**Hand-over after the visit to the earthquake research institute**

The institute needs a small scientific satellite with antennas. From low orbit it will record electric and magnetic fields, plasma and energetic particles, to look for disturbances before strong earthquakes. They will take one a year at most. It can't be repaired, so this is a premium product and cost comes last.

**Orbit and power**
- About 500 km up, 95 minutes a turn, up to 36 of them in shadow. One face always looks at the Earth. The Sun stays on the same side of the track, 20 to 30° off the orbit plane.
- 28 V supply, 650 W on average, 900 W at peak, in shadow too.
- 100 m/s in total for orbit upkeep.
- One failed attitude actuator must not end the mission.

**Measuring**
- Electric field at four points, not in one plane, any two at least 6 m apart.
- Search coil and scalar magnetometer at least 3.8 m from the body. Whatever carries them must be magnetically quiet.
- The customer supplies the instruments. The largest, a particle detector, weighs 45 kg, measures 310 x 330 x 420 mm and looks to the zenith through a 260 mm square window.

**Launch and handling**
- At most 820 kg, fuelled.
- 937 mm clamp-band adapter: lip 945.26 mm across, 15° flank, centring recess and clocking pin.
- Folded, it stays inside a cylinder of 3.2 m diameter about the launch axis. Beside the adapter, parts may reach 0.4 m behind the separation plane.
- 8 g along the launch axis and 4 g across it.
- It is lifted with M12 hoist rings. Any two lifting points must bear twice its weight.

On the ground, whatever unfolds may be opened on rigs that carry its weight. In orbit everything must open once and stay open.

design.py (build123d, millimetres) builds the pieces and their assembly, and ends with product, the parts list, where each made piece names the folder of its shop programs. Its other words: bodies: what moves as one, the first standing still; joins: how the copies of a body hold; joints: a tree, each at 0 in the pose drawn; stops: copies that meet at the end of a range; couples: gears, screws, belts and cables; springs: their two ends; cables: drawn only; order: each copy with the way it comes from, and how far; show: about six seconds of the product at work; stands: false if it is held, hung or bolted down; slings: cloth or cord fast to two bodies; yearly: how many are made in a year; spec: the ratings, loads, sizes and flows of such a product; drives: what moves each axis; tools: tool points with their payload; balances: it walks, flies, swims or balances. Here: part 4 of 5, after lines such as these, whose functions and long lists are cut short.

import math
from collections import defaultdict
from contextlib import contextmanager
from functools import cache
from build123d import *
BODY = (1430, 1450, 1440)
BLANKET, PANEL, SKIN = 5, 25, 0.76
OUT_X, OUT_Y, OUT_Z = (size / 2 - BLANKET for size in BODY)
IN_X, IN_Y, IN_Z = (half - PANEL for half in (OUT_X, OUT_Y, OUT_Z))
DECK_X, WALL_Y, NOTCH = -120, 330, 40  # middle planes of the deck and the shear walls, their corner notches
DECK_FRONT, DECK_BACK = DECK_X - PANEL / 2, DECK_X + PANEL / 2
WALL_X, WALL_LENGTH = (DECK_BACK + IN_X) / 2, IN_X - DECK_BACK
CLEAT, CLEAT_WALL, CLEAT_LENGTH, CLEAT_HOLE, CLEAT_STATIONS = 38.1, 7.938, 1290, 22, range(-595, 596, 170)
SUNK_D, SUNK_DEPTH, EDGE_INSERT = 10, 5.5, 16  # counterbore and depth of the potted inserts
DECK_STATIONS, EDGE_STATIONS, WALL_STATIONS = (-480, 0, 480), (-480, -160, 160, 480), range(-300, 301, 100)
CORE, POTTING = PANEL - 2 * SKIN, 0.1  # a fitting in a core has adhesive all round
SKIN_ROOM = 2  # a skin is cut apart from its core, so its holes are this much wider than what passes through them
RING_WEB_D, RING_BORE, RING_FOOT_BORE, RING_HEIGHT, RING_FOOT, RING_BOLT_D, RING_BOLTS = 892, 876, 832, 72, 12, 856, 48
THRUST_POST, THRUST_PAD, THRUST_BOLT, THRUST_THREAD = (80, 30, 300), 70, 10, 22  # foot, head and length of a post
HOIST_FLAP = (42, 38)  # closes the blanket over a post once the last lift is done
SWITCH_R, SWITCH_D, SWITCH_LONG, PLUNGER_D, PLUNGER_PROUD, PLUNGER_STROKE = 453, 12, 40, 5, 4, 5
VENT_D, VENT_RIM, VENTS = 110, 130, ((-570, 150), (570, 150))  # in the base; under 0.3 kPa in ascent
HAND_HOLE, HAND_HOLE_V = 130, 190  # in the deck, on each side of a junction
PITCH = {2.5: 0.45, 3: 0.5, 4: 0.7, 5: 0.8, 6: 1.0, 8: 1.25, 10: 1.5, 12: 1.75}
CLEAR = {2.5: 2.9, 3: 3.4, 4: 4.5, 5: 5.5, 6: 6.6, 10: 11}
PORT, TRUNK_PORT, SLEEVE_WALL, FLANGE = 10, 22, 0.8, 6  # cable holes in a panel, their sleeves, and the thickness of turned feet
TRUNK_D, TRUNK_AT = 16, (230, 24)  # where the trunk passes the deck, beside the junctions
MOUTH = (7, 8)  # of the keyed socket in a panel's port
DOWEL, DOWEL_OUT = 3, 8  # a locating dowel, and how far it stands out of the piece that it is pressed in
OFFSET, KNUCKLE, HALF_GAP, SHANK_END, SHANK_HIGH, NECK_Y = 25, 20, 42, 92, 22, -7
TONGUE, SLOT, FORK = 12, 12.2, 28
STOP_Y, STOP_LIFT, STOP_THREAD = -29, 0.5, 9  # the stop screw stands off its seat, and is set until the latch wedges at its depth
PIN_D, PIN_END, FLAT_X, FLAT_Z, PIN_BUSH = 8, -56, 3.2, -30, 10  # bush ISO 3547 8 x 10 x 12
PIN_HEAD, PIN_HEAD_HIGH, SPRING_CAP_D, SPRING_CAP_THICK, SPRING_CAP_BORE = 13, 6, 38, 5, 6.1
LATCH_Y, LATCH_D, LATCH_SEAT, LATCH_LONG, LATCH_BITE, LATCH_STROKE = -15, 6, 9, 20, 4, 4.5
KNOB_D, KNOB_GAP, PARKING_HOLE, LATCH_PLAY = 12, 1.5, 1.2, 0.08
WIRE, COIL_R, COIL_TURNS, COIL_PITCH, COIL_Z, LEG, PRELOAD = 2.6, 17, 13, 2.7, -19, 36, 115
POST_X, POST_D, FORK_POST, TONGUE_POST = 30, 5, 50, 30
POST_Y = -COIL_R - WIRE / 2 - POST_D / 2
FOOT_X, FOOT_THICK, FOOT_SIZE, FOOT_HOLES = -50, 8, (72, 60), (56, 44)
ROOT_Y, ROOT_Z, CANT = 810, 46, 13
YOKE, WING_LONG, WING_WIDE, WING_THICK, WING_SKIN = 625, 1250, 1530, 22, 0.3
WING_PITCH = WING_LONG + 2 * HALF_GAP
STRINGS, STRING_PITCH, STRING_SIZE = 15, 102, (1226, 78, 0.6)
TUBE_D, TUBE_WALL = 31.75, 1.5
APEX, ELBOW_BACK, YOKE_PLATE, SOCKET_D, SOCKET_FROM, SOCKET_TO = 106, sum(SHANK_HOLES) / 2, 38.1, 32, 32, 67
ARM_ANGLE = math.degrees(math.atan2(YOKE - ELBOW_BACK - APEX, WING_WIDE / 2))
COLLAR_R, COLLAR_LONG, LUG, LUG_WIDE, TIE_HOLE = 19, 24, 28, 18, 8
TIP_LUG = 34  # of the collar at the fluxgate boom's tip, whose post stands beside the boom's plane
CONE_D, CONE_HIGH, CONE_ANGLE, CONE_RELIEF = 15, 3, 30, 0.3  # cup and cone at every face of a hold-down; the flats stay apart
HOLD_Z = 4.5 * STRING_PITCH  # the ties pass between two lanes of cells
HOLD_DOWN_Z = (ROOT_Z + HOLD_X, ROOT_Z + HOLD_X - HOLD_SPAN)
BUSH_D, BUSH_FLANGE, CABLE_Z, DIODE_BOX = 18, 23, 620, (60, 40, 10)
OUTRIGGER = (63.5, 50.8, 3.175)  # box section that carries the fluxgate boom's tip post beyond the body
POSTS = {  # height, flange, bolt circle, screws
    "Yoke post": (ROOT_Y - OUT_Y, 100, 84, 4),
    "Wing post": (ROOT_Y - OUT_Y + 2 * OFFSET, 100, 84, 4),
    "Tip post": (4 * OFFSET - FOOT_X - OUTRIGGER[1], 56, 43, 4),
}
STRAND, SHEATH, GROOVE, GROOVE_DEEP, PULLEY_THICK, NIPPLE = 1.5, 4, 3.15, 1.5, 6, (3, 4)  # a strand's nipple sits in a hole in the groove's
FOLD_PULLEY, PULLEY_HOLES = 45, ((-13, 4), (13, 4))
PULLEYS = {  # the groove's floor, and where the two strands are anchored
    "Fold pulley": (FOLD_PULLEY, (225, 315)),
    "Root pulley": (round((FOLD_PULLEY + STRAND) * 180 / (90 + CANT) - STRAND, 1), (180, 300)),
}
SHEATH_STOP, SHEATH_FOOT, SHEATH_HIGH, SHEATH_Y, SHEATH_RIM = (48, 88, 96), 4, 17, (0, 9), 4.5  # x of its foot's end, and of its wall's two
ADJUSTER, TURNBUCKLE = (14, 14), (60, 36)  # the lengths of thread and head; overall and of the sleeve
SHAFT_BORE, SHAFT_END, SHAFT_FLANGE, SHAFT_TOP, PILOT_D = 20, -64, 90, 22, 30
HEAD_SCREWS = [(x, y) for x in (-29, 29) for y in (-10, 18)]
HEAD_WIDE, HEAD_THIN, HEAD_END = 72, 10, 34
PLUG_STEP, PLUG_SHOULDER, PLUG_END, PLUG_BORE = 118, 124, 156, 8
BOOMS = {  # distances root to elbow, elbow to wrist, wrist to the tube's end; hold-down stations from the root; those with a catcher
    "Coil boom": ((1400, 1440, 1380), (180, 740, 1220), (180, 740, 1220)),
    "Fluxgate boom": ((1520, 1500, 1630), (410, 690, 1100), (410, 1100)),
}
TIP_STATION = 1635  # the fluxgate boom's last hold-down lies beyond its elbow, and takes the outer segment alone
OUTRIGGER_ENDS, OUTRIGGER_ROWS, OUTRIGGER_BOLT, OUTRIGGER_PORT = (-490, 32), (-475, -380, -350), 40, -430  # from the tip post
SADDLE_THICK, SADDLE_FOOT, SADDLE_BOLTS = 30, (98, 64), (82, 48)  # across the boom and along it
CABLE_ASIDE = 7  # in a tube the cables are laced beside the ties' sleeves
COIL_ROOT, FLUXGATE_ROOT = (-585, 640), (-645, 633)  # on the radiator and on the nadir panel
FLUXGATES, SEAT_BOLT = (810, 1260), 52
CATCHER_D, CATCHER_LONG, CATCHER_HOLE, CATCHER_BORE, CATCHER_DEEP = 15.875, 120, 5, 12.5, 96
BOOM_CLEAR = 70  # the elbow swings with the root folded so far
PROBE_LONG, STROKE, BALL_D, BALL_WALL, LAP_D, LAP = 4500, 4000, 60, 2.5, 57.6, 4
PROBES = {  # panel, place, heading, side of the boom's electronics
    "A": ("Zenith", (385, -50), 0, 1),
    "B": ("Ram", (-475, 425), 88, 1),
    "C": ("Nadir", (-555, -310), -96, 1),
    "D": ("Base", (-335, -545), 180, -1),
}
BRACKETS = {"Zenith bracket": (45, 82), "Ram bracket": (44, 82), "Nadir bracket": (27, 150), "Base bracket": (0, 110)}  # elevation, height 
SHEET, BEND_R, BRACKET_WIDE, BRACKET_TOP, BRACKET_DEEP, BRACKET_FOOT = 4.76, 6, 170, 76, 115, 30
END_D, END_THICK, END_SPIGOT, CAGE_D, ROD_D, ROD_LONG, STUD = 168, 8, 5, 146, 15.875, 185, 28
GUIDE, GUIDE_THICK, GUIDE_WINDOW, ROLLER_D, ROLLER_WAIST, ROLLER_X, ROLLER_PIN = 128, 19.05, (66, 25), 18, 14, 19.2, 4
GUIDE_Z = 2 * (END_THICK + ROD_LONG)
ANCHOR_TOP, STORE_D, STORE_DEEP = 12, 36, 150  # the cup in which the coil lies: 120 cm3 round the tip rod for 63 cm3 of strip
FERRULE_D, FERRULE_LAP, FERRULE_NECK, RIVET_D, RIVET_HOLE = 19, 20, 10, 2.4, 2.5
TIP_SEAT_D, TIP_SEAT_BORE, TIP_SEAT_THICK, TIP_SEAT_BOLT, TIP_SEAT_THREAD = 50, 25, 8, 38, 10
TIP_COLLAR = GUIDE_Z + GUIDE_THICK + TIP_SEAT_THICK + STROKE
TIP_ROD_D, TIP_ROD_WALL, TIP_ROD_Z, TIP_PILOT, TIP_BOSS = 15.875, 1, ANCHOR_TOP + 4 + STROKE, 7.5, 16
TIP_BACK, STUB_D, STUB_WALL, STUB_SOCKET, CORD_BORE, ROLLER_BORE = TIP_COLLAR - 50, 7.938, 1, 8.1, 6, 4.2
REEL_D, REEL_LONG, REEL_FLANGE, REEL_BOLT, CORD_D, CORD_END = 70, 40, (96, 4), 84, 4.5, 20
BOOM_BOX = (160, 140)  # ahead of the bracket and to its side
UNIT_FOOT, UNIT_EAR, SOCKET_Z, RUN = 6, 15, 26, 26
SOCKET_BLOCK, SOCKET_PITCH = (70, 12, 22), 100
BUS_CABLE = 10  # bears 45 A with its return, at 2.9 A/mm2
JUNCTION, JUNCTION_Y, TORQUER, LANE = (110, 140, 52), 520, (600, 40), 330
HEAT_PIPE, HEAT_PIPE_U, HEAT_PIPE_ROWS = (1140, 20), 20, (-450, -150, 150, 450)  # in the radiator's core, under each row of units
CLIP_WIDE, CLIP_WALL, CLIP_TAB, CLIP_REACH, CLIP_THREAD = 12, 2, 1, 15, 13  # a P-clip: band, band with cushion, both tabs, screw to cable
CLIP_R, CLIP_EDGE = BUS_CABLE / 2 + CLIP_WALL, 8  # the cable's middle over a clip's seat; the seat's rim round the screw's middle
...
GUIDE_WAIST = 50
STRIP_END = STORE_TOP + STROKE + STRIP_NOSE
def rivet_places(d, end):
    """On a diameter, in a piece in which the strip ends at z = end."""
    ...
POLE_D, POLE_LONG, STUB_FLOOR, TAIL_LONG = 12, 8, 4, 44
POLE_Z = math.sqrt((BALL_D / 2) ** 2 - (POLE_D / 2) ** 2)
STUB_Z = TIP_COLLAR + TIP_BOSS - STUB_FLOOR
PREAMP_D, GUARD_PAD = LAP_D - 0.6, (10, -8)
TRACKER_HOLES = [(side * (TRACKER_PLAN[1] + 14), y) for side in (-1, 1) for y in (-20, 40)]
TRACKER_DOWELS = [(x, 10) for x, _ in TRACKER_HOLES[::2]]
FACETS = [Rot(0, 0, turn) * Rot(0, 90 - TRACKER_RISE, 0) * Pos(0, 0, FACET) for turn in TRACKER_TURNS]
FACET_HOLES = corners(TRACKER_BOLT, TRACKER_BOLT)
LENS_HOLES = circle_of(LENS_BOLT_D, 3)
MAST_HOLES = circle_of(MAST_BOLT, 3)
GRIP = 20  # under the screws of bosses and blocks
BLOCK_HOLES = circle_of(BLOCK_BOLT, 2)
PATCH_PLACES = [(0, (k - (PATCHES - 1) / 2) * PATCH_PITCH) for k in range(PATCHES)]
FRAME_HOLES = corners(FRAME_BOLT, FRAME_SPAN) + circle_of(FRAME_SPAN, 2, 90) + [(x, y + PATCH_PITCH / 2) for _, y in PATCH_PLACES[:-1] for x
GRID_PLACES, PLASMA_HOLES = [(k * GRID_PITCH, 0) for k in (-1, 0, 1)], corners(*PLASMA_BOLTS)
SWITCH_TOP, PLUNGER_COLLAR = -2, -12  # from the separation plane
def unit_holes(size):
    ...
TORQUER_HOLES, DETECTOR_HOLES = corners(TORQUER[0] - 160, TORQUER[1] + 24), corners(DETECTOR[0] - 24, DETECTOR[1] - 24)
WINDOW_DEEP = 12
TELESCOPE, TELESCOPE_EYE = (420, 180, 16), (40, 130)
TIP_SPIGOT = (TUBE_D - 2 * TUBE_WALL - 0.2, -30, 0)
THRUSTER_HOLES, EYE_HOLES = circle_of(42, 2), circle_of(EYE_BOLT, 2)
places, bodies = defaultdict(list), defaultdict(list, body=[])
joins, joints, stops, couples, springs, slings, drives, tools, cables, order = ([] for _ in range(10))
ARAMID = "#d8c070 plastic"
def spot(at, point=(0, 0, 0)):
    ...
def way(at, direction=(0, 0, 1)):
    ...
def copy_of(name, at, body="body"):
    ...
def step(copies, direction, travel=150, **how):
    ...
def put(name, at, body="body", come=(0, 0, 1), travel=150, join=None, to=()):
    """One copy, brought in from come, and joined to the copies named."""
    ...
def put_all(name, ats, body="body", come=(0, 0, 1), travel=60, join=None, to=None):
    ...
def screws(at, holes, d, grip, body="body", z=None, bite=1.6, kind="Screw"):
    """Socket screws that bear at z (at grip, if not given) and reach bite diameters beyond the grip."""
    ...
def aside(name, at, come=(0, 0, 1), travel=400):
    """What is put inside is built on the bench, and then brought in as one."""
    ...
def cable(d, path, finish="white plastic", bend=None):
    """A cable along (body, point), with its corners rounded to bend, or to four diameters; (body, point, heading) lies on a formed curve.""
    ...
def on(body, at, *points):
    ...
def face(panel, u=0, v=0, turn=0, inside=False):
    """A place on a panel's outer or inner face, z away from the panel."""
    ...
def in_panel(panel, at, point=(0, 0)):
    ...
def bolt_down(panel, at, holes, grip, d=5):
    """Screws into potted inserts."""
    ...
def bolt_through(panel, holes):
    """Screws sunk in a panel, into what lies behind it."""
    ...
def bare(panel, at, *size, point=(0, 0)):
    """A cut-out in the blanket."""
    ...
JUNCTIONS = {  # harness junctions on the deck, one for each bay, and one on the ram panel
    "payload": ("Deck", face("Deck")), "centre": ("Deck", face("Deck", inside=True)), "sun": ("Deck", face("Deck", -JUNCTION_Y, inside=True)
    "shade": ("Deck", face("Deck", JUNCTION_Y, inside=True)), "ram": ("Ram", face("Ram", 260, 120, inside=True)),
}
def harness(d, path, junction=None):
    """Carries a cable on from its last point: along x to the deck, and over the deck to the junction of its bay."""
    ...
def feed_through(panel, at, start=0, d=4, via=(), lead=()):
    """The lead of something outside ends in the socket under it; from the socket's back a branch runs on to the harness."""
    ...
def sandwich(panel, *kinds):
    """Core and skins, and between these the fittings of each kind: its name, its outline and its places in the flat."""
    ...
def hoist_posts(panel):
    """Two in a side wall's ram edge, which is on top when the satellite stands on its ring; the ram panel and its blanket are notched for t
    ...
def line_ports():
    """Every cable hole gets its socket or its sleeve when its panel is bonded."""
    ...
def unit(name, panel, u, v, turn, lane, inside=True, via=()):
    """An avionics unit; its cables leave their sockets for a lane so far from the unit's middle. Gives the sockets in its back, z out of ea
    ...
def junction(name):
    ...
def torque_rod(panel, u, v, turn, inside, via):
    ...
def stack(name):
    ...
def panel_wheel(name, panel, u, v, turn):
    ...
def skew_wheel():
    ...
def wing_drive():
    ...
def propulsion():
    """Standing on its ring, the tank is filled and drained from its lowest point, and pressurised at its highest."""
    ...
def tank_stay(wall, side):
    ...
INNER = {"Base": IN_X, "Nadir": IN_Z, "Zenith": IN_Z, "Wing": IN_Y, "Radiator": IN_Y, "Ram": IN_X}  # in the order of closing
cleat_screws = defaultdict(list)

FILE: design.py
def cleats(panel):
    """The cleats that this panel brings with it; each later panel is screwed to them in its turn."""
    names = list(INNER)
    own = len(cleat_screws[panel])
    for other in names[names.index(panel) + 1:]:
        first, second = (Vector(*way(face(name))) for name in (panel, other))
        if abs(first.dot(second)) < 0.5:
            at = SAT * frame(first * INNER[panel] + second * INNER[other], first.cross(second), -first)
            put("Edge cleat", at, come=(1, 0, 0), travel=60)
            cleat_screws[panel] += [in_panel(panel, at, (0, CLEAT_HOLE, z)) for z in CLEAT_STATIONS]
            cleat_screws[other] += [in_panel(other, at, (CLEAT_HOLE, 0, z)) for z in CLEAT_STATIONS]
    if cleat_screws[panel][own:]:
        bolt_through(panel, cleat_screws[panel][own:])
    del cleat_screws[panel][own:]


def bolt_to_edge(panel, inner, stations):
    """Screws through a panel into the edge inserts of an inner panel that stands on it."""
    at, width, height = PANELS[inner]
    x, y, _ = map(round, way(at.inverse() * face(panel)))
    edge = [frame((x * width / 2 + abs(y) * s, y * height / 2 + abs(x) * s, -PANEL / 2), (x, y, 0)) for s in stations]
    edge_inserts[inner] += edge
    bolt_through(panel, [in_panel(panel, at * place) for place in edge])


def close(panel):
    bolt_through(panel, cleat_screws[panel])
    if panel != "Ram":
        bolt_to_edge(panel, "Deck", DECK_STATIONS)
    if panel in ("Zenith", "Nadir"):
        for wall in WALLS:
            bolt_to_edge(panel, wall, WALL_STATIONS)


WALLS = ("Sun wall", "Shade wall")
windows["Deck"] += [(u, v, 2 * NOTCH, 2 * NOTCH) for u, v in corners(2 * IN_Y, 2 * IN_Z)]
windows["Zenith"].append((*WINDOW_AT, WINDOW + 10, WINDOW + 10))
# The open ram side is the way to the junctions: the leads of the last walls are plugged in through the deck's hand holes, which also vent the bays.
ports["Deck"] += [(u, side * HAND_HOLE_V, HAND_HOLE) for u in (-JUNCTION_Y, 0, JUNCTION_Y) for side in (-1, 1)]
plungers, sensor_sockets = {}, []


def separation_switches():
    """Two in parallel in the ring's lip, where the adapter's face holds their plungers in."""
    for k, (u, v) in enumerate(SWITCH_HOLES):
        name, at = f"separation switch {k + 1}", face("Base", u, v) * Pos(0, 0, RING_HEIGHT)
        pair = [copy_of("Separation switch", at), copy_of("Switch plunger", at, name)]
        step(pair, way(at), 60)
        joints.append({"name": name, "type": "slide", "on": "body", "moves": name, "at": spot(at), "axis": way(at), "range": [-PLUNGER_STROKE, 0]})
        stops.extend({"joint": name, "at": end, "between": pair[::-1]} for end in (-PLUNGER_STROKE, 0))
        plungers[name] = -PLUNGER_PROUD
        feed_through("Base", at, SWITCH_TOP - SWITCH_LONG, 3, via=[(u, v + JUNCTION[1])])  # aside, to pass the junction on the deck


def core_structure():
    """Launch loads go from the ring through four pads and posts into the shear walls, and from these to the deck and the outer panels."""
    sandwich("Base", ("Thrust pad", Circle(THRUST_PAD / 2), [Pos(u, v) for u, v in THRUST_HOLES]))
    ports["Base"] += [(u, v, THRUST_BOLT + SKIN_ROOM) for u, v in THRUST_HOLES] + [(u, v, VENT_D) for u, v in VENTS]
    put_all("Vent screen", [face("Base", u, v) for u, v in VENTS], join="glue", to="Base skin-1")
    for u, v in VENTS:
        bare("Base", face("Base", u, v), VENT_RIM)
    put("Launch ring", face("Base"))
    bolt_down("Base", face("Base"), RING_HOLES, RING_FOOT, 6)
    separation_switches()
    cleats("Base")
    propulsion()
    panel_wheel("roll wheel", "Base", 0, 480, -90)
    for wall, side in zip(WALLS, (1, -1)):
        windows[wall] += [(-side * WALL_LENGTH / 2, v, 2 * NOTCH, 2 * NOTCH) for v in (-IN_Z, IN_Z)]
        posts = [(u, v) for u, v in THRUST_HOLES if u * side > 0]
        with aside(wall, face(wall), (side, 0, 0), 900):
            sandwich(wall, ("Thrust post", post_outline(), [Pos(-side * WALL_LENGTH / 2, v) * Rot(0, 0, 90 - 90 * side) for _, v in posts]))
            unit("Gyro unit", wall, side * 80, 500, 0, 140, inside=False)
            unit("Recorder" if side > 0 else "Propulsion electronics", wall, side * 140, -400, 180, 150)
            if side > 0:
                unit("Remote terminal", wall, 140, 420, 180, 150)
                unit("Navigation receiver", wall, -150, -540, 180, 130, inside=False)
                torque_rod(wall, -40, -170, 0, False, [(TORQUER[0] / 2 + 20, 0)])
            else:
                torque_rod(wall, 260, 0, -90, False, [(TORQUER[0] / 2 + 50, 0)])
                panel_wheel("pitch wheel", wall, -160, 480, 180)
        bolt_to_edge("Base", wall, EDGE_STATIONS)
        screws(face("Base"), posts, THRUST_BOLT, RING_FOOT + PANEL, z=RING_FOOT)
        tank_stay(wall, side)
        trunk = JUNCTIONS["centre"][1], JUNCTIONS["sun" if side > 0 else "shade"][1]
        ends = [on("body", at, (end * side * (JUNCTION[0] / 2 + 12), 0, RUN))[0] for at, end in zip(trunk, (1, -1))]
        cable(TRUNK_D, ends)
        ports[wall].append((*in_panel(wall, Pos(*ends[0][1])), TRUNK_PORT))
    with aside("deck", face("Deck")):
        sandwich("Deck")
        for name in ("payload", "centre", "sun", "shade"):
            junction(name)
        stack("Interface stack")
        stack("Processor stack")
    ports["Deck"].append((*TRUNK_AT, TRUNK_PORT))
    (u, v), mouth, swing = TRUNK_AT, JUNCTION[0] / 2 + SOCKET_BLOCK[1], 3 * TRUNK_D - 10
    side = [(mouth, v, RUN), (mouth + 18, v, RUN), (u - 100, v, swing), (u, v, swing)]  # from one junction's side socket round to the other's
    cable(TRUNK_D, on("body", face("Deck"), *side, *[(x, y, -PANEL - z) for x, y, z in reversed(side)]), bend=3 * TRUNK_D)
    for wall in WALLS:
        bolt_to_edge("Deck", wall, EDGE_STATIONS)


def power_link(start, end):
    """From the regulator straight to a battery or to the distributor, in the aisle between their rows."""
    turn = spot(end, (0, 0, 3.3 * BUS_CABLE))
    across = Vector(*turn) - start.position
    first = start.position + Vector(*way(start)) * across.dot(Vector(*way(start)))
    bends = [tuple(first), turn] if (first - Vector(*turn)).length > 1 else []
    cable(BUS_CABLE, [("body", point) for point in (spot(start), *bends, spot(end))])


def equipment_panels():
    with aside("nadir panel", face("Nadir")):
        sandwich("Nadir")
        cleats("Nadir")
        panel_wheel("yaw wheel", "Nadir", 480, 90, 180)
        skew_wheel()
    close("Nadir")
    with aside("zenith panel", face("Zenith"), travel=600):
        sandwich("Zenith")
        cleats("Zenith")
        unit("Remote terminal", "Zenith", -380, -330, 180, 150)
        at = face("Zenith", *WINDOW_AT) * Pos(0, 0, -PANEL)
        detector = put("Particle detector", at, come=(0, 0, -1))
        put("Detector window", at * Pos(0, 0, -WINDOW_DEEP), join="glue", to=detector)
        bolt_through("Zenith", [in_panel("Zenith", at, hole) for hole in DETECTOR_HOLES])
        bare("Zenith", at, WINDOW + 8, WINDOW + 8)
        harness(6, on("body", at, *[(0, -DETECTOR[1] / 2 - y, 60 - DETECTOR[2]) for y in (12, 60)]))
    close("Zenith")
    pads = at * frame((DECK_FRONT - WINDOW_AT[0], 0, 0), (1, 0, 0), (0, 1, 0))
    ports["Deck"] += [(*in_panel("Deck", pads, pad), CLEAR[5]) for pad in DETECTOR_PADS]  # through-inserts
    screws(pads, DETECTOR_PADS, 5, PANEL)
    with aside("wing panel", face("Wing")):
        sandwich("Wing", hoist_posts("Wing"))
        cleats("Wing")
        wing_drive()
        stack("Mechanism stack")
        upper, lower = HOLD_DOWN_Z
        for name, x, z in (("Main computer", 110, 250), ("Attitude computer", 470, 250), ("Payload data unit", 110, -250), ("Recorder", 470, -250),
                           ("Navigation receiver", 110, 550), ("Thermal controller", 110, -550), ("Thermal controller", 470, -550),
                           ("Occultation receiver", -380, -250), ("Beacon transmitter", -380, -550)):
            lane = (upper if z > 0 else lower) - z
            unit(name, "Wing", -x, z, 180 * (lane > 0), abs(lane))
    close("Wing")
    with aside("radiator panel", face("Radiator")):
        sandwich("Radiator", ("Heat pipe", Rectangle(*HEAT_PIPE), [Pos(HEAT_PIPE_U, v) for v in HEAT_PIPE_ROWS]), hoist_posts("Radiator"))
        cleats("Radiator")
        backs = defaultdict(list)
        for z, row in ((490, ("Coil electronics", "Data transmitter", "Data transmitter")), (170, ("Particle analyser", "Power regulator", "Power distributor")),
                       (-170, ("Particle spectrometer", "Battery", "Battery")), (-490, ("Fluxgate electronics", "Transponder", "Transponder"))):
            lane = math.copysign(LANE, z) - z
            for name, x in zip(row, (-390, 110, 470)):
                backs[name] += unit(name, "Radiator", x, z, 180 * (lane > 0), abs(lane))
        for start, end in zip(backs["Power regulator"], backs["Battery"] + backs["Power distributor"]):
            power_link(start, end)
    close("Radiator")
    with aside("ram panel", face("Ram")):
        sandwich("Ram")
        junction("ram")
        sensor_sockets.extend(unit("Plasma electronics", "Ram", PLASMA_AT[0], PLASMA_AT[1] + PLASMA_UNIT_ASIDE, 180, 150))
        unit("Langmuir electronics", "Ram", 430, 420, 0, 130)
        sensor_sockets.extend(unit("Antenna combiner", "Ram", FRAME_AT[0] + COMBINER_ASIDE, FRAME_AT[1], 90, 80, via=[(150, -80)]))
        torque_rod("Ram", 300, -590, 0, True, [(TORQUER[0] / 2 + 30, 0), (TORQUER[0] / 2 + 30, 150)])
    close("Ram")
    top = (0, 0, JUNCTION[2] + SOCKET_BLOCK[1])
    loop = on("body", JUNCTIONS["ram"][1], top, (0, 0, 180), (0, -360, 180))  # long enough to be plugged with the panel 0.6 m off
    cable(14, loop + on("body", JUNCTIONS["payload"][1], (0, -240, 180), (0, 0, 180), top))
    for panel in BLANKETS:
        put(f"{panel} blanket", face(panel), join="glue", to=f"{panel} skin-1")
    put("Ring blanket", face("Base"), join="glue", to="Base skin-1")
    for k, post in enumerate(places["Hoist post"]):
        u, v = in_panel("Ram", post)
        put("Hoist flap", face("Ram", math.copysign(BODY[1] - HOIST_FLAP[0], u) / 2, v), join="glue", to=f"Hoist post-{k + 1}")


# ---------------------------------------------------------------- what stands on the faces
def fitting(name, panel, u, v, holes, grip, size, turn=0):
    at = face(panel, u, v, turn)
    copy = put(name, at)
    bolt_down(panel, at, holes, grip)
    bare(panel, at, *size)
    return at, copy


def antenna(name, mast, panel, u, v, via=()):
    at, _ = fitting(mast, panel, u, v, MAST_HOLES, FLANGE, [MAST_FLANGE])
    put(name, at * Pos(0, 0, MAST_LONG))
    feed_through(panel, at, MAST_LONG - 15, via=via)

def cup(name, panel, u, v):
    flange, bolt, _, high, _ = CUPS[name]
    at, copy = fitting(name, panel, u, v, circle_of(bolt, 3), FLANGE, [flange])
    return at, at * Pos(0, 0, high - CUP_SOCKET), copy


def helix(panel, u, v, via=()):
    _, socket, base = cup("Helix base", panel, u, v)
    put("Helix antenna", socket, join="glue", to=base)
    feed_through(panel, socket, via=via)


def box(name, panel, u, v, turn=0, via=(), wired=True):
    size = BOXES[name]
    at, _ = fitting(name, panel, u, v, unit_holes(size), UNIT_FOOT, (size[0] + 2 * UNIT_EAR, size[1]), turn)
    if wired:
        feed_through(panel, at, via=via)
    return at


def bar(name, panel, u, v, turn=0):
    at = face(panel, u, v, turn)
    put_all("Dark spacer", [at * Pos(x, y) for x, y in circle_of(RAIL_BOLT, 2)])
    put(name, at * Pos(0, 0, SPACER_HIGH))
    bolt_down(panel, at, circle_of(RAIL_BOLT, 2), SPACER_HIGH + RAIL[2])
    for point in circle_of(RAIL_BOLT, 2):
        bare(panel, at, SPACER_D, point=point)


def star_trackers():
    at = face("Zenith", *TRACKER_AT)
    with aside("tracker bracket", at):
        bracket = put("Tracker bracket", at)
        put_all("Foot dowel", [at * Pos(x, y, -DOWEL_OUT) for x, y in TRACKER_DOWELS], come=(0, 0, -1), travel=20, join="press", to=bracket)
    dowel_seats["Zenith"] += [in_panel("Zenith", at, point) for point in TRACKER_DOWELS]
    bolt_down("Zenith", at, TRACKER_HOLES, TRACKER_FOOT)
    bare("Zenith", at, 2 * TRACKER_PLAN[1], TRACKER_PLAN[0] + TRACKER_PLAN[2], point=(0, (TRACKER_PLAN[2] - TRACKER_PLAN[0]) / 2))
    bare("Zenith", at, 2 * TRACKER_HOLES[-1][0] + 24, 90, point=(0, 10))
    for k, facet in enumerate(FACETS):
        seat = at * facet
        put("Star tracker", seat)
        screws(seat, FACET_HOLES, 4, 4, bite=1.5)
        lens = seat * Pos(0, 0, TRACKER_HEAD[1])
        cone = put("Baffle cone", lens)
        screws(lens, LENS_HOLES, 3, 4, bite=2)
        with aside(f"baffle {k + 1}", lens):
            tube = put("Baffle tube", lens * Pos(0, 0, BAFFLE_CONE))
            for z in VANES:
                put("Baffle vane", lens * Pos(0, 0, BAFFLE_CONE + z), travel=200, join="glue", to=tube)
        joins.append([tube, cone, "glue"])
        below = seat * Pos(0, 0, 55 - FACET)
        feed_through("Zenith", below, lead=on("body", seat, (0, 0, 0), (0, 0, 55 - FACET)))


def faces():
    star_trackers()
    bar("Rail", "Zenith", 245, 518)
    bar("Rail", "Ram", 655, 265, 90)
    helix("Zenith", -590, 400, via=[(-590, 260)])
    helix("Nadir", 350, 500)
    antenna("Navigation antenna", "Dark mast", "Zenith", 50, 170)
    antenna("Navigation antenna", "Dark mast", "Ram", 590, 475, via=[(590, 270)])
    antenna("Command antenna", "White mast", "Base", 505, 615)
    antenna("Beacon antenna", "White mast", "Nadir", -630, 65, via=[(-630, -200)])
    box("Digital sun sensor", "Zenith", 565, 585)
    box("Data antenna", "Nadir", 100, -120)
    box("Arming plug", "Base", 460, -500)
    box("Fan telescope", "Radiator", -215, -30, 90, via=[(-215, LANE)])
    for panel, u, v in (("Zenith", -615, 190), ("Zenith", 485, -625), ("Zenith", 615, 478)):
        at, _ = fitting("Sun sensor", panel, u, v, EYE_HOLES, 6, [EYE[0][0]])
        feed_through(panel, at)
    for panel, spots in BOSSES.items():
        for u, v in spots:
            fitting("Handling boss", panel, u, v, [(0, 0)], GRIP, [BOSS_D])
    for panel, spots in TARGETS.items():
        target_bosses.extend(fitting("Handling boss", panel, u, v, [(0, 0)], GRIP, [BOSS_D]) for u, v in spots)
    for panel, spots in BLOCKS.items():
        for u, v, turn in spots:
            fitting("Mirror block", panel, u, v, BLOCK_HOLES, GRIP, BLOCK[:2], turn)
    fitting("Batten", "Ram", 388, 676, circle_of(BATTEN_BOLT, 2), BATTEN[2], BATTEN[:2])
    at = face("Zenith", 672, -488, -90)
    put("Radiator shade", at)
    bolt_down("Zenith", at, SHADE_HOLES, SHADE_THICK)
    bare("Zenith", at, 190, 30, point=(95, -15))
    bare("Zenith", at, 56, 104, point=(28, -52))

    at, head = fitting("Particle telescope", "Radiator", -400, -190, unit_holes(TELESCOPE), UNIT_FOOT, (TELESCOPE[0] + 2 * UNIT_EAR, TELESCOPE[1]), 90)
    put("Telescope window", at * Pos(TELESCOPE_EYE[0], 0, TELESCOPE[2] + 8), join="glue", to=head)
    feed_through("Radiator", face("Radiator", in_panel("Radiator", at)[0], -LANE))

    at, plate = fitting("Analyser plate", "Ram", *PLASMA_AT, PLASMA_HOLES, PLASMA_PLATE[2], PLASMA_PLATE[:2])
    put_all("Plasma sensor", [at * Pos(x, y) for x, y in GRID_PLACES], join="glue", to=plate)
    for x, y in GRID_PLACES:
        sensor_lead(at * Pos(x, y))

    at = face("Ram", *FRAME_AT)
    put_all("Pale spacer", [at * Pos(x, y) for x, y in FRAME_HOLES])
    carrier = put("Antenna frame", at * Pos(0, 0, SPACER_HIGH))
    bolt_down("Ram", at, FRAME_HOLES, SPACER_HIGH + FRAME_THICK)
    put_all("Antenna patch", [at * Pos(x, y, SPACER_HIGH + FRAME_THICK) for x, y in PATCH_PLACES], join="glue", to=carrier)
    for point in FRAME_HOLES:
        bare("Ram", at, SPACER_D, point=point)
    for x, y in PATCH_PLACES:
        bare("Ram", at, PORT, point=(x, y))
        sensor_lead(at * Pos(x, y), SPACER_HIGH + FRAME_THICK)

    for (u, v), ball in zip(LANGMUIR_AT, ("Small Langmuir ball", "Large Langmuir ball")):
        at, socket, base = cup("Langmuir base", "Ram", u, v)
        rod = put("Langmuir rod", socket, join="glue", to=base)
        put(ball, socket * Pos(0, 0, LANGMUIR_LONG), join="glue", to=rod)
        feed_through("Ram", socket, LANGMUIR_LONG - 20, 3)


def sensor_lead(at, start=0):
    """A sensor on the ram panel is plugged into the socket under it; from that socket's back a short cable runs to its own socket on the unit beside it."""
    u, v = in_panel("Ram", at)
    ports["Ram"].append((u, v, PORT))
    cable(4, on("body", at, (0, 0, start), (0, 0, -MOUTH[1])))
    socket = min(sensor_sockets, key=lambda place: (place.position - at.position).length)
    cable(4, on("body", at, (0, 0, -PANEL), (0, 0, -PANEL - SOCKET_Z)) + on("body", socket, (0, 0, 0)))


def armed_post(name, at):
    """An aramid tie, drawn to 3 kN by the nut of its end, holds the folded links on this post; the cut ties are not drawn."""
    with aside(f"{name} {len(places[name]) + 1}", at):
        post = put(name, at)
        put("Thermal knife", at, come=(0, 0, -1), join="glue", to=post)
    return post


def hold_down(name, panel, at, holes, size, via=()):
    at = face(panel, *in_panel(panel, at), 90)
    post = armed_post(name, at)
    bolt_down(panel, at, holes, FLANGE)
    bare(panel, at, *size)
    feed_through(panel, at, d=3, via=via)
    return post


def tip_hold_down(panel, at):
    """Folded, the fluxgate boom reaches beyond the base: an outrigger carries the post of its tip."""
    (wide, high, wall), (back, front) = OUTRIGGER, OUTRIGGER_ENDS
    at = face(panel, *in_panel(panel, at))
    top, holes = at * Pos(0, 0, high), post_holes("Tip post")
    with aside("outrigger", at):
        put("Outrigger", at)
        armed_post("Tip post", top)
        screws(top * Pos(0, 0, -wall), holes, 5, wall + FLANGE)
        put_all("Lock nut M5", [top * Pos(x, y, -wall) * Rot(180, 0, 0) for x, y in holes], travel=20)
    bolt_down(panel, at, OUTRIGGER_HOLES, wall)
    bare(panel, at, front - back, wide, point=((back + front) / 2, 0))
    bare("Base", face("Base", *in_panel("Base", at, (0, 0, high / 2))), wide, high - 4)
    feed_through(panel, at * Pos(OUTRIGGER_PORT, 0), d=3, lead=on("body", at, (0, 0, high), (0, 0, high / 2), (OUTRIGGER_PORT, 0, high / 2)))


# ---------------------------------------------------------------- hinges
latches = {}


def hinge(name, at, fork_body, tongue_body, kind="Hinge fork", come=(0, 0, 1)):
    """Fork, tongue, pin, damper, opening spring and latch; gives the copies that stop it and those that lock it."""
    latch, outer = f"{name} latch", at * Pos(0, LATCH_Y, FORK / 2)
    with aside(f"{name} hinge", at, come, 200):
        fork = put(kind, at, fork_body)
        if kind == "Root fork":
            put_all("Foot dowel", [at * place * Pos(0, 0, -FOOT_THICK) for place in FOOT_DOWELS], fork_body, travel=20, join="press", to=fork)
        with aside(f"{name} tongue", at, (1, 0, 0), 60):
            tongue = put("Hinge tongue", at, tongue_body)
            put("Hinge bush", at * Pos(0, 0, -TONGUE / 2), tongue_body, travel=20, join="press", to=tongue)
            stop = put("Titanium screw M3x8", at * STOP_HOLE * Pos(0, 0, STOP_LIFT), tongue_body, travel=20)
            post = put("Tongue post", at * Pos(POST_X, POST_Y, TONGUE / 2 - TONGUE_POST), tongue_body, (0, 0, -1), 30, "press", tongue)
        put("Fork post", at * Pos(-POST_X, POST_Y, PIN_END), fork_body, (0, 0, -1), 30, "press", fork)
        put("Hinge pin", at, fork_body, travel=100, join="press", to=fork)
        damper = [copy_of("Damper core", at, fork_body), copy_of("Damper case", at, tongue_body)]
        step(damper, way(at, (0, 0, -1)), 70)
        joins.append([damper[1], post, "glue"])
        spring = put("Hinge spring", at, fork_body, (0, 0, -1), 70)
        shoulder = at * Pos(0, 0, PIN_END) * Rot(180, 0, 0)
        put("Spring cap", shoulder, fork_body, travel=30)
        put("Lock nut M6", shoulder * Pos(0, 0, SPRING_CAP_THICK), fork_body, travel=20)
        with aside(latch, outer, travel=30):
            barrel = put("Latch barrel", outer, fork_body)
            coil = put("Latch spring", outer * Pos(0, 0, LATCH_SEAT_Z), fork_body, (0, 0, -1), 30)
            pin = put("Latch pin", outer, latch, (0, 0, -1), 40)
            put("Latch knob", outer * Pos(0, 0, LATCH_LONG + KNOB_GAP), latch, travel=20)
    joins.append([barrel, fork, "glue"])
    joints.append({"name": latch, "type": "slide", "on": fork_body, "moves": latch, "at": spot(outer), "axis": way(at), "range": [0, LATCH_STROKE]})
    stops.extend([{"joint": latch, "at": 0, "between": [pin, tongue]}, {"joint": latch, "at": LATCH_STROKE, "between": [pin, barrel]}])
    springs.append({"copy": coil, "from": [latch, spot(outer, (0, 0, LATCH_SEAT_Z))], "to": [fork_body, spot(outer, (0, 0, LATCH_ROOM))]})
    springs.append({"copy": spring, "from": [fork_body, spot(at, (-LEG, -COIL_R, COIL_END))], "to": [tongue_body, spot(at, (LEG, -COIL_R, COIL_Z))]})
    latches[latch] = LATCH_STROKE
    return [stop, fork], [pin, tongue]


def folding_joint(name, parent, child, at, fold, contacts, stowed, after):
    joints.append({"name": name, "type": "hinge", "on": parent, "moves": child, "at": spot(at), "axis": way(at), "range": [0, fold],
                   "holds_by": contacts[1], "after": after})
    stops.extend([{"joint": name, "at": 0, "between": contacts[0]}, {"joint": name, "at": fold, "between": stowed}])


def shank_screws(at, side, body, contacts, sheathed=False):
    """Two dowels and two screws through the tongue's shank (side 1) or the fork's (side -1); where the root's loop ends, the screws hold its stop too."""
    put_all("Shank dowel", [at * Pos(side * x, y, -TONGUE / 2 - DOWEL_OUT) for x, y in DOWEL_PLACES], body, travel=30, join="press", to=contacts[side > 0][1])
    if sheathed:
        seat = at * Pos(0, 0, TONGUE / 2)
        with aside(f"sheath stop {len(places['Sheath stop']) + 1}", seat, travel=40):
            put("Sheath stop", seat, body)
            put_all("Cable adjuster", [seat * place for place in ADJUSTER_PLACES], body, travel=20)
    screws(at * Pos(0, 0, -TONGUE / 2), [(side * x, y) for x, y in SHANK_PLACES], 5, TONGUE + SHEATH_FOOT * sheathed, body, kind="Titanium screw")


# ---------------------------------------------------------------- the wing
def string_bus(body, middle):
    """The strings' leads run along a panel's inner end, and round its edge to the diodes."""
    x, top, lane, drop = -STRING_SIZE[0] / 2 - 6, WING_THICK / 2 + 2, (STRINGS - 1) / 2 * STRING_PITCH, 14 - CABLE_Z
    cable(4, on(body, middle, (x, -lane, top), (x, lane, top)), "grey plastic")
    cable(4, on(body, middle, (x, drop, top), (x - 18, drop, top), (x - 18, drop, -top - 2), (-DIODE_BOX[0] / 2, drop, -top - 2)), "grey plastic")


def pulley(name, at, body):
    """Gives the radius at which its strands run."""
    put(name, at * Pos(0, 0, FORK / 2), body, travel=50)
    screws(at * Pos(0, 0, FORK / 2), PULLEY_HOLES, 4, PULLEY_THICK, body, bite=1.5)
    return (PULLEYS[name][0] + STRAND) / 2


def root_synchroniser(fold):
    """Two aramid strands from the root's pulley to the inner panel's, each in a lined sheath along the aft arm, with an adjuster at each end."""
    ends = [(WING, "shaft", pulley("Root pulley", WING, "shaft")), (fold, "inner panel", pulley("Fold pulley", fold, "inner panel"))]
    mouth, (x, _, z) = SHEATH_STOP[2] + ADJUSTER[1], spot(WING.inverse() * fold, (0, 0, GROOVE_Z))
    for k, side in enumerate((-1, 1)):
        y, far = SHEATH_Y[k], SHEATH_Y[1 - k]
        run = [(x, y + 3, (x - APEX) * cos(ARM_ANGLE) / sin(ARM_ANGLE)) for x in (mouth + 90, x - mouth - 115)]
        sheath = on("yoke", WING, (mouth, y, GROOVE_Z), (run[0][0], y, GROOVE_Z), *run, (run[1][0], y + 3, z - 130))
        sheath += on("yoke", fold, (mouth + 70, far, GROOVE_Z), (mouth, far, GROOVE_Z))
        cable(SHEATH, sheath, "black rubber", bend=30)
        for (at, body, r), sign, lane, end in zip(ends, (side, -side), (y, far), (sheath[:1], sheath[-1:])):
            bell = Vector(SHEATH_STOP[1] - 8, lane)
            tangent = math.degrees(math.atan2(bell.Y, bell.X) + sign * math.acos(r / bell.length))
            cable(STRAND, on(body, at, (r * cos(tangent), r * sin(tangent), GROOVE_Z)) + on("yoke", at, (bell.X, bell.Y, GROOVE_Z)) + end, ARAMID)
    couples.append({"follows": "inner fold", "drive": "yoke root", "ratio": 180 / (90 + CANT), "cable": True})


def fold_synchroniser(links, hinges):
    """Two aramid strands along a panel's edge keep its neighbours parallel, with 70 N m/rad; a turnbuckle in each sets 60 N and the timing.
    Their turns round the pulleys, and the turnbuckles' travel, are not drawn."""
    r = [pulley("Fold pulley", at, body) for at, body in zip(hinges, links[::2])][0]
    near, far = (Vector(*spot(at, (0, 0, GROOVE_Z))) for at in hinges)
    span, half = frame((near + far) / 2, far - near, way(WING)), (far - near).length / 2
    for y in (-r, r):
        step([copy_of("Turnbuckle", span * Pos(0, y), links[1])], way(WING), 40)
        middle = on(links[1], span, *[(0, y, side * TURNBUCKLE[0] / 2) for side in (-1, 0, 1)])
        cable(STRAND, on(links[0], span, (0, y, -half)) + middle + on(links[2], span, (0, y, half)), ARAMID)


def harness_clip(at, body):
    put("Harness clip", at, body, travel=30)
    screws(at, [(0, 0)], 5, CLIP_TAB, body, bite=2)


def service_loop():
    """The wing's cable from the slip ring to the yoke's aft arm. Between a clip on the drive's head and one under the yoke's hub it is laced
    into a free arch over the root hinge's axis, and square to it, so that folding only bends it."""
    high, low = SHAFT_TOP + FEED_BEND, SHAFT_TOP + HEAD_THIN + CLIP_R
    path = on("shaft", DRIVE, (0, 0, SHAFT_END + 12), (0, 0, high), (0, 2 * FEED_BEND, high), (SERVICE_Z, 2 * FEED_BEND, low))
    y, mouth, under = SERVICE_TOP - SERVICE_R, HUB_CLIP_X - CLIP_WIDE / 2, -OFFSET - YOKE_PLATE / 2 - CLIP_R
    x = (OUT_Y + low + SERVICE_R - ROOT_Y - y * sin(CANT)) / cos(CANT)  # the arch rises in line with the head's clip
    flank = 2 * math.degrees(math.atan2(SERVICE_TOP - under, mouth - x))  # from there one wider arc runs into the hub's clip
    for body, slope in (("shaft", 90 + CANT), ("shaft", 45), ("yoke", -45), ("yoke", -flank)):
        at = WING * Pos(x, y, SERVICE_Z) * Rot(0, 0, slope) * Pos(0, SERVICE_R)
        path.append((body, spot(at), way(at, (1, 0, 0))))
    path.append(("yoke", spot(WING, (mouth, under, SERVICE_Z)), way(WING, (1, 0, 0))))
    return path + on("yoke", WING, (ARM_TURN_X, under, SERVICE_Z))


def wing():
    posts = [hold_down(name, "Wing", SAT * Pos(x, 0, z), post_holes(name), POSTS[name][1:2], via)
             for name, z in zip(("Yoke post", "Wing post"), HOLD_DOWN_Z) for x, via in ((HOLD_Z, ()), (-HOLD_Z, [(HOLD_Z, 200)] if z > 0 else ()))]
    put("Drive head", DRIVE, "shaft")
    screws(DRIVE * Pos(0, 0, SHAFT_TOP), HEAD_SCREWS, 5, HEAD_THIN, "shaft", bite=1.2)
    harness_clip(DRIVE * HEAD_CLIP, "shaft")
    root = hinge("yoke", WING, "shaft", "yoke", "Root fork", (1, 0, 0))
    screws(WING * frame((FOOT_X, 0, 0), (1, 0, 0), (0, 1, 0)), corners(*FOOT_HOLES), 5, FOOT_THICK, "shaft")
    flat = WING * frame((0, -OFFSET, 0), (0, 1, 0), (1, 0, 0))  # in the wing's middle plane, z toward the Sun
    apex, collars = flat * Pos(APEX, 0), []
    with aside("yoke", WING, (0, 0, -1), 100):
        hub = put("Yoke hub", apex, "yoke")
        for side in (1, -1):
            arm = apex * frame((0, 0, 0), along_arm(1, 0, side), along_arm(0, -1, side))
            tube = put("Yoke tube", arm * Pos(0, 0, SOCKET_FROM + 0.5), "yoke", join="glue", to=hub)
            station = (HOLD_Z - LUG * sin(ARM_ANGLE)) / cos(ARM_ANGLE)
            collars.append(put("Hold-down collar", arm * Pos(0, 0, station) * Rot(90 - 90 * side, 0, 0), "yoke", (0, 0, side), 450, "glue", tube))
            elbow = flat * frame((YOKE - ELBOW_BACK, side * WING_WIDE / 2, 0), (0, 0, side), (-1, 0, 0))
            put("Yoke elbow", elbow, "yoke", along_arm(-1, 0), 60, "glue", tube)
    shank_screws(WING, 1, "yoke", root, sheathed=True)
    harness_clip(apex * HUB_CLIP, "yoke")

    links, names, lines = ("yoke", "inner panel", "middle panel", "outer panel"), ("inner fold", "middle fold", "outer fold"), []
    for k, name in enumerate(names):
        fold, line = (-1, 1, -1)[k], []
        for side, word in ((1, "aft"), (-1, "fore")):
            tongue_out = side * fold
            at = WING * frame((YOKE + k * WING_PITCH, (fold - 1) * OFFSET, side * (WING_WIDE + TONGUE) / 2), (0, 0, side), (tongue_out, 0, 0))
            line.append((at, tongue_out, hinge(f"{word} {name}", at, *(links[k], links[k + 1])[::tongue_out])))
            shank_screws(at, -tongue_out, links[k], line[-1][2], sheathed=(k, word) == (0, "aft"))
        middle, body = flat * Pos(YOKE + (k + 0.5) * WING_PITCH, 0), links[k + 1]
        with aside(body, middle, (1, 0, 0), 200):
            core = put("Panel core", middle, body)
            front = put("Panel skin", middle * Pos(0, 0, WING_THICK / 2 - WING_SKIN), body, join="glue", to=core)
            back = put("Panel skin", middle * Pos(0, 0, -WING_THICK / 2), body, (0, 0, -1), join="glue", to=core)
            bushes = put_all("Panel bush", [middle * Pos(x, y) * Rot(90 + 90 * fold, 0, 0) for x, y in BUSH_PLACES], body, (0, 0, -1), join="glue", to=core)
            if body == links[-1]:
                for bush, (x, y) in zip(bushes, BUSH_PLACES):
                    put("Tie end", middle * Pos(x, y, OFFSET + CONE_HIGH), body, travel=30, join="glue", to=bush)
            put_all("Cell string", [middle * Pos(0, (n - (STRINGS - 1) / 2) * STRING_PITCH, WING_THICK / 2) for n in range(STRINGS)], body, join="glue", to=front)
            put("Diode box", middle * Pos(0, -CABLE_Z, -WING_THICK / 2) * Rot(180, 0, 0), body, join="glue", to=back)
        for at, tongue_out, contacts in line:
            shank_screws(at, tongue_out, body, contacts)
        string_bus(body, middle)
        lines.append(line)

    free = {name: stroke for name, stroke in latches.items() if "fold" in name or "yoke" in name}
    folding_joint("yoke root", "shaft", "yoke", WING, 90 + CANT, root, [collars[0], posts[1]], free)
    for k, (name, line) in enumerate(zip(names, lines)):
        at = next(at for at, tongue_out, _ in line if tongue_out > 0)
        meeting = [collars[0], "Panel bush-2"] if k == 0 else [f"Panel bush-{4 * k}", f"Panel bush-{4 * k + 2}"]
        folding_joint(name, links[k], links[k + 1], at, 180, line[0][2], meeting, free)
    root_synchroniser(lines[0][0][0])
    for k in (0, 1):
        side = next(n for n, (_, tongue_out, _) in enumerate(lines[k]) if tongue_out > 0)
        fold_synchroniser(links[k:k + 3], [lines[n][side][0] for n in (k, k + 1)])
        couples.append({"follows": names[k + 1], "drive": names[k], "ratio": 1, "cable": True})

    back = -OFFSET - WING_THICK / 2 - 6
    path = service_loop()
    path += on("yoke", WING, (APEX + CABLE_Z * sin(ARM_ANGLE) / cos(ARM_ANGLE) + 40, -2 * OFFSET, CABLE_Z + 60))
    for k, body in enumerate(links[1:]):
        line = YOKE + k * WING_PITCH
        path += on(body, WING, (line + 90, back, CABLE_Z + 60), (line + 220, back, CABLE_Z), (line + WING_PITCH / 2 - 30, back, CABLE_Z))
        cable(BUS_CABLE - 2 * k, path, "grey plastic")  # 45, 30 and 15 A
        path = on(body, WING, (line + WING_PITCH / 2 + 30, back, CABLE_Z), (line + WING_PITCH - 220, back, CABLE_Z), (line + WING_PITCH - 90, back, CABLE_Z + 60))


# ---------------------------------------------------------------- the hinged booms
def boom_sensors(boom, axis, body, tube, fitted, ties):
    """What the outer segment carries; gives the start of each sensor's cable."""
    length, leads = BOOMS[boom][0][2], []
    for s, x, y, caught in ties:
        lug, holder = axis * frame((x, y, s), (0, -1, 0)), fitted[s]
        if caught:
            holder = put("Tie catcher", lug, body, join="glue", to=holder)
        put("Tie end", lug * Pos(0, 0, CATCHER_LONG * caught), body, travel=30, join="glue", to=holder)
    for s, sensor in zip(FLUXGATES, ("Inner fluxgate", "Outer fluxgate") if tube_holes(boom, 2) else ()):
        seat = axis * frame((0, -OFFSET, s), (0, -1, 0), (1, 0, 0))
        put("Seat sleeve", seat, body, travel=20, join="glue", to=fitted[s])
        put(sensor, seat, body)
        screws(seat * Rot(180, 0, 0), circle_of(SEAT_BOLT, 2), 4, 6, body, bite=2.5, kind="Titanium screw")
        leads.append(on(body, axis, (0, -OFFSET, s), (0, 0, s), (CABLE_ASIDE, 0, s - 40)))
    tip = put("Scalar sensor" if leads else "Search coil", axis * Pos(0, 0, length), body, join="glue", to=tube)
    tools.append({"on": tip, "at": spot(axis, (0, 0, length + 100)), "payload_kg": 0})
    return leads + [on(body, axis, (0, 0, length + TIP_SPIGOT[1]), (CABLE_ASIDE, 0, length + TIP_SPIGOT[1] - 40))]


def hinged_boom(boom, panel, root):
    lengths, stations, catchers = BOOMS[boom]
    name, starts = boom.lower(), (0, lengths[0], lengths[0] + lengths[1])
    links, names = [f"{name} {segment}" for segment in SEGMENTS], [f"{name} {joint}" for joint in ("root", "elbow", "wrist")]
    hinges = [root, root * Pos(starts[1], -2 * OFFSET) * Rot(180, 0, 0), root * Pos(starts[2], 0)]
    saddles = [hold_down("Boom saddle", panel, root * Pos(0, station), SADDLE_HOLES, SADDLE_FOOT) for station in stations]
    tip = [TIP_STATION + lengths[1] - lengths[0]] if tube_holes(boom, 2) else []
    if tip:
        tip_hold_down(panel, root * Pos(0, TIP_STATION, -TIP_LUG))
    contacts = [hinge(names[0], root, "body", links[0], "Root fork", (1, 0, 0))]
    foot = root * frame((FOOT_X, 0, 0), (1, 0, 0), (0, 1, 0))
    bolt_down(panel, foot, corners(*FOOT_HOLES), FOOT_THICK)
    dowel_seats[panel] += [in_panel(panel, root * place) for place in FOOT_DOWELS]
    bare(panel, foot, *FOOT_SIZE)
    collars = []
    for k, body in enumerate(links):
        axis = root * frame((starts[k], -OFFSET, 0), (1, 0, 0), (0, 0, -1))  # z along the tube, y toward the collars' cups
        along = tie_stations(boom, k)
        with aside(body, hinges[k], (0, 0, -1), 100):
            tube = put(f"{boom} {SEGMENTS[k]} tube", axis * Pos(0, 0, PLUG_SHOULDER), body)
            riders = [(s, "Boom collar") for s in along] + [(s, "Sensor seat") for s in FLUXGATES if tube_holes(boom, k)]
            riders = sorted(riders + [(s, "Tip collar") for s in tip if k == 2])
            over = (-1) ** k  # the middle segment lies on its back when folded
            fitted = {s: put(kind, axis * Pos(0, 0, s) * Rot(90 - 90 * over, 0, 0), body, (0, 0, over), lengths[k] - s + 50, "glue", tube) for s, kind in riders}
            collars.append(fitted[along[1]])
            for s in along:
                put("Short tie sleeve" if k == 2 else "Tie sleeve", axis * frame((0, over * OFFSET, s), (0, over, 0)), body, travel=60, join="glue", to=fitted[s])
            put("Tube plug", hinges[k] * frame((0, -OFFSET, 0), (1, 0, 0), (0, 0, -1)), body, (0, 0, -1), 60, "glue", tube)
            if k < 2:
                put("Tube plug", hinges[k + 1] * frame((0, -OFFSET, 0), (-1, 0, 0), (0, 0, -1)), body, (0, 0, -1), 60, "glue", tube)
            else:
                ties = [(s, 0, CONE_RELIEF - OFFSET, station in catchers) for s, station in zip(along, stations)]
                leads = boom_sensors(boom, axis, body, tube, fitted, ties + [(s, TIP_LUG, -OFFSET - CONE_HIGH, True) for s in tip])
        shank_screws(hinges[k], 1, body, contacts[k])
        if k < 2:
            contacts.append(hinge(names[k + 1], hinges[k + 1], body, links[k + 1]))
            shank_screws(hinges[k + 1], -1, body, contacts[k + 1])
    free = {f"{joint} latch": LATCH_STROKE for joint in names}
    after = [free, {**free, names[0]: BOOM_CLEAR, names[2]: 180}, free]
    for k, (fold, stowed) in enumerate(zip((90, 180, 180), ([collars[0], saddles[1]], collars[:2], collars[1:]))):
        folding_joint(names[k], (["body"] + links)[k], links[k], hinges[k], fold, contacts[k], stowed, after[k])

    port = root * frame((FOOT_X, 2 * OFFSET, 4), (1, 0, 0))
    bare(panel, port, PORT)
    for lead in leads:
        path = []
        for k in (2, 1, 0):  # past the last sleeve, out of a plug and round the latch
            loop = [(PLUG_END + 16, -OFFSET, CABLE_ASIDE * (1 if k == 1 else -1)), (PLUG_END + 2, -OFFSET, 0), (PLUG_STEP - 10, -OFFSET, 0),
                    (PLUG_STEP - 22, -OFFSET, 18), (45, -12, 54)]
            path += on(links[k], hinges[k], *loop)
            path += on(links[k - 1], hinges[k], *[(-x, y, z) for x, y, z in reversed(loop)]) if k else on("body", root, (-15, 25, 48), (-22, 2 * OFFSET, 4))
        feed_through(panel, port, d=2.5, lead=lead + path)

# ---------------------------------------------------------------- the probe booms
def probe(letter):
    panel, (u, v), heading, side = PROBES[letter]
    name, bracket, foot = f"probe {letter}", f"{panel} bracket", face(panel, u, v, heading)
    seat, _, cheek, holes = bracket_shape(*bracket_sizes(bracket))
    at, flange = foot * seat, foot * seat * Pos(0, 0, ROD_LONG + 2 * END_THICK)
    ball, guide = at * Pos(0, 0, PROBE_LONG), at * Pos(0, 0, GUIDE_Z)
    electronics = box("Boom electronics", panel, *in_panel(panel, foot, (BOOM_BOX[0], side * BOOM_BOX[1])), heading)
    with aside(name, foot, travel=300):
        end = put("Canister end", at)
        anchor = put("Strip anchor", at, join="press", to=end)
        strip = put("Boom strip", at * Pos(0, 0, ANCHOR_TOP), travel=200, join="glue", to=anchor)
        put("Canister", at * Pos(0, 0, END_THICK), travel=PROBE_LONG, join="glue", to=end)
        put_all("Cage rod", [at * Pos(x, y, END_THICK) for x, y in CAGE_HOLES])
        chair = put(bracket, foot, come=way(seat, (0, 0, -1)))
        put("Bracket sleeve", at, come=(0, 0, -1), travel=20, join="glue", to=chair)
        screws(at * Pos(0, 0, END_THICK) * Rot(180, 0, 0), CAGE_HOLES, 6, END_THICK + SHEET, bite=1.4)
        reel = put("Cord reel", at * Pos(0, 0, -SHEET), come=(0, 0, -1), travel=30)
        screws(at * Rot(180, 0, 0), REEL_HOLES, 4, SHEET + REEL_FLANGE[1], bite=1.2)
        put("Canister end", flange * Rot(180, 0, 0), come=(0, 0, -1), travel=PROBE_LONG)
        put_all("Cage rod", [flange * Pos(x, y) for x, y in CAGE_HOLES])
        with aside(f"{name} guide", at, travel=PROBE_LONG):
            head = put("Guide head", guide)
            put_all("Guide roller", [guide * place for place in ROLLER_PLACES], come=way(ROLLER_PLACES[0].inverse()))
            put_all("Roller pin", [guide * place * Pos(0, 0, -GUIDE_WAIST / 2) for place in ROLLER_PLACES], join="press", to=head)
            tip_seat = put("Tip seat", guide * Pos(0, 0, GUIDE_THICK))
            screws(guide * Pos(0, 0, GUIDE_THICK), TIP_SEAT_HOLES, 3, TIP_SEAT_THICK, bite=2)
            put("Pin puller", guide * Pos(0, 0, GUIDE_THICK))
            screws(guide * Pos(0, 0, GUIDE_THICK), PULLER_HOLES, 4, 4, bite=1.5)
        put_all("Lock nut M6", [guide * Pos(x, y, GUIDE_THICK) for x, y in CAGE_HOLES])
        with aside(f"{name} tip", at, travel=250):
            tip = put("Tip piece", at * Pos(0, 0, TIP_COLLAR), name)
            rod = put("Tip rod", at * Pos(0, 0, TIP_ROD_Z), name, (0, 0, -1), 60, "glue", tip)
            put("Strip ferrule", at * Pos(0, 0, STRIP_END), name, (0, 0, -1), 200, "glue", rod)
            insulator = put("Ball insulator", at * Pos(0, 0, TIP_COLLAR + TIP_BOSS), name, join="glue", to=tip)
            stub = put("Ball stub", at * Pos(0, 0, STUB_Z), name, join="glue", to=insulator)
            insulator = put("Ball insulator", ball * Pos(0, 0, -POLE_Z) * Rot(180, 0, 0), name, (0, 0, -1), join="glue", to=stub)
            inner = put("Inner shell", ball * Rot(180, 0, 0), name, (0, 0, -1), join="glue", to=insulator)
            put("Preamp board", ball * Pos(0, 0, -LAP), name, join="glue", to=inner)
            outer = put("Outer shell", ball, name, join="press", to=inner)
            insulator = put("Ball insulator", ball * Pos(0, 0, POLE_Z), name, join="glue", to=outer)
            put("Tail stub", ball * Pos(0, 0, POLE_Z - STUB_FLOOR), name, join="glue", to=insulator)
        for place in rivet_places(FERRULE_D, STRIP_END):
            put("Strip rivet", at * place, name, travel=20, join="stake", to=rod)
        cord = copy_of("Limit cord", at)
        step([cord], way(at), in_place="threaded")
    bolt_down(panel, foot, holes, SHEET)
    for edge in (-1, 1):
        bare(panel, foot, BRACKET_DEEP, BRACKET_FOOT + SHEET, point=(cheek[0][0] - BRACKET_DEEP / 2, edge * (BRACKET_WIDE + BRACKET_FOOT - SHEET) / 2))
    joints.append({"name": name, "type": "slide", "on": "body", "moves": name, "at": spot(guide), "axis": way(at), "range": [-STROKE, 0]})
    stops.append({"joint": name, "at": -STROKE, "between": [tip, tip_seat]})
    springs.append({"copy": strip, "from": ["body", spot(at, (0, 0, ANCHOR_TOP))], "to": [name, spot(at, (0, 0, STRIP_END))]})
    slings.append([cord, "body", name])
    joins.extend([[cord, reel, "glue"], [cord, tip, "glue"]])  # paid out, the cord is the outer stop; it ends on the reel's drum
    tools.append({"on": outer, "at": spot(ball), "payload_kg": 0})
    cable(0.8, on(name, ball, (0, 22, 1 - LAP), (0, 22, 8), (0, 25.5, 10)), "red plastic")  # from the follower's input to the shell
    for side_z, start, x in ((1, 1 - LAP, 0), (-1, -LAP, 2.4)):  # from its output to the guard stubs
        ends = [(*GUARD_PAD, start), (*GUARD_PAD, 9 * side_z), (x, 0, 17 * side_z), (x, 0, (POLE_Z - STUB_FLOOR) * side_z)]
        cable(0.8, on(name, ball, *ends), "red plastic")
    cable(3, on(name, ball, (0, 0, -LAP), (0, 0, TIP_BACK - PROBE_LONG)) + on("body", at, (0, 0, ANCHOR_TOP + 20), (0, 0, -SHEET - CORD_END)))
    behind = SHEET + REEL_LONG
    port = foot * Pos(-(behind + 18) * cos(BRACKETS[bracket][0]), 0)
    bare(panel, port, PORT)
    feed_through(panel, port, d=3, lead=on("body", at, (0, 0, -behind), (0, 0, -behind - 18)), via=[(u, v + 120)] if panel == "Ram" else ())
    lid = BOXES["Boom electronics"][2]
    lead = on("body", guide, *[(30, -side * y, GUIDE_THICK + 14) for y in (9, 100)]) + on("body", flange, (30, -side * 100, 14))
    cable(3, lead + on("body", electronics, (0, 0, lid + 45), (0, 0, lid)), "grey plastic")


def survey_targets():
    """They go on last, as the fluxgate boom is brought in past one of them."""
    for at, boss in target_bosses:
        put("Survey target", at * Pos(0, 0, BOSS_HIGH), join="glue", to=boss)


target_bosses = []
core_structure()
equipment_panels()
faces()
for letter in PROBES:
    probe(letter)
hinged_boom("Coil boom", "Radiator", face("Radiator", *COIL_ROOT) * frame((0, 0, -FOOT_X), (0, 1, 0), (0, 0, 1)))
hinged_boom("Fluxgate boom", "Nadir", face("Nadir", *FLUXGATE_ROOT) * frame((0, 0, -FOOT_X), (0, 1, 0), (0, 0, 1)))
wing()
survey_targets()
line_ports()


# ================================================================ the pieces' table
def thread(at, d, depth, pitch=None, male=False):
    """A thread that runs down from a place."""
    return {"male": male, "d": d, "pitch": pitch or PITCH[d], "from": spot(at), "to": spot(at, (0, 0, -depth))}


def made(name, material, finish, folder=None, **more):
    pieces[name] = {"folder": (folder or name).lower().replace(" ", "_").replace("-", "_"), "material": material, "finish": finish, **more}


def bought(name, what, grams, finish, material="aluminium 6061-T6", **more):
    pieces[name] = {"bought": what, "grams": grams, "finish": finish, "material": material, **more}


pieces = {}
ALLOY, STRONG, BENDING, STAINLESS, TITANIUM = "aluminium 6061-T6", "aluminium 7075-T6", "aluminium 5052-H32", "stainless steel 304", "titanium grade 2"
CARBON, BOLT_TITANIUM = "carbon fibre", "titanium grade 5"
FOIL, WHITE, PALE, GREY, DARK, BLACK = "#fcec2c plastic", "#fcf6f4 paint", "#b8b8c0 paint", "#808088 paint", "#404046 paint", "black paint"
GRAPHITE = "#202024 paint"  # DAG 213, which conducts: under 1 kilohm between a ball and its face to the plasma

for panel, (_, width, height) in PANELS.items():
    threads = [thread(Pos(u, v, -SKIN), d, CORE) for u, v, d in inserts[panel]] + [thread(at, 5, EDGE_INSERT) for at in edge_inserts[panel]]
    grams = round(width * height * 0.0028 + 14 * (len(threads) + len(sunk_holes[panel])), -1)  # core, edge members and adhesive; inserts
    bought(f"{panel} core", f"aluminium honeycomb {width:g} x {height:g} with potted inserts", grams, "aluminium", threads=threads)
    made(f"{panel} skin", STRONG, WHITE if panel in BLANKETS else BLACK)  # black inside, so that the bays share their heat
for name in (*BLANKETS, "Ring"):
    made(f"{name} blanket", "fabric", FOIL)  # twenty layers of metallised polyimide
made("Hoist flap", "fabric", FOIL)
for name in ("Edge cleat", "Drive housing", "Drive cover", "Wheel base", "Tank strut", "Tray", "Tracker bracket", "Cage rod",
             "Strip anchor", "Tank stay", "Thrust pad", "Bearing spacer", "Tip rod", "Strip ferrule"):
    made(name, ALLOY, "aluminium")
for name in ("Hinge fork", "Root fork", "Hinge tongue", "Drive head", "Yoke hub", "Yoke elbow"):
    made(name, STRONG, DARK)
for name in ("Hold-down collar", "Tube plug", "Panel bush", "Boom saddle", "Yoke post", "Wing post", "Sensor seat", "Canister", "Canister end", "Guide head",
             "Tip piece", "Tip seat", "Langmuir rod", "Langmuir base", "Batten", "Boom collar", "Tip collar", "Tip post", "Outrigger", "Sheath stop", *PULLEYS):
    made(name, ALLOY, DARK)
for name in ("Inner shell", "Outer shell", "Ball stub", "Tail stub"):
    made(name, ALLOY, GRAPHITE)
made("Survey target", ALLOY, GREY)
made("Tie catcher", STRONG, GREY)
for name in ("Spring cap", "Launch ring", "Thrust post", "Hoist post"):
    made(name, STRONG, "aluminium")
for name, long in {"Yoke tube": YOKE_TUBE, **{f"{boom} {segment} tube": tube_length(boom, k) for boom in BOOMS for k, segment in enumerate(SEGMENTS)}}.items():
    bought(name, f"carbon-fibre tube {TUBE_D} x {TUBE_WALL}, cut to {long:.0f}", round(0.23 * long), DARK, CARBON)
for name in ("Baffle cone", "Baffle tube", "Baffle vane", "Dark mast", "Helix base", "Handling boss", "Mirror block", "Rail", "Radiator shade"):
    made(name, ALLOY, BLACK)
made("Dark spacer", ALLOY, BLACK, "Pale spacer")
made("White mast", ALLOY, WHITE, "Dark mast")
bought("Panel skin", f"carbon-fibre sheet {WING_SKIN} faced with polyimide film, cut to {WING_LONG} x {WING_WIDE}", 1050, "#a09aa8 paint", CARBON)
for name in ("Antenna frame", "Pale spacer"):
    made(name, ALLOY, PALE)
made("Analyser plate", ALLOY, "#4a3820 paint")
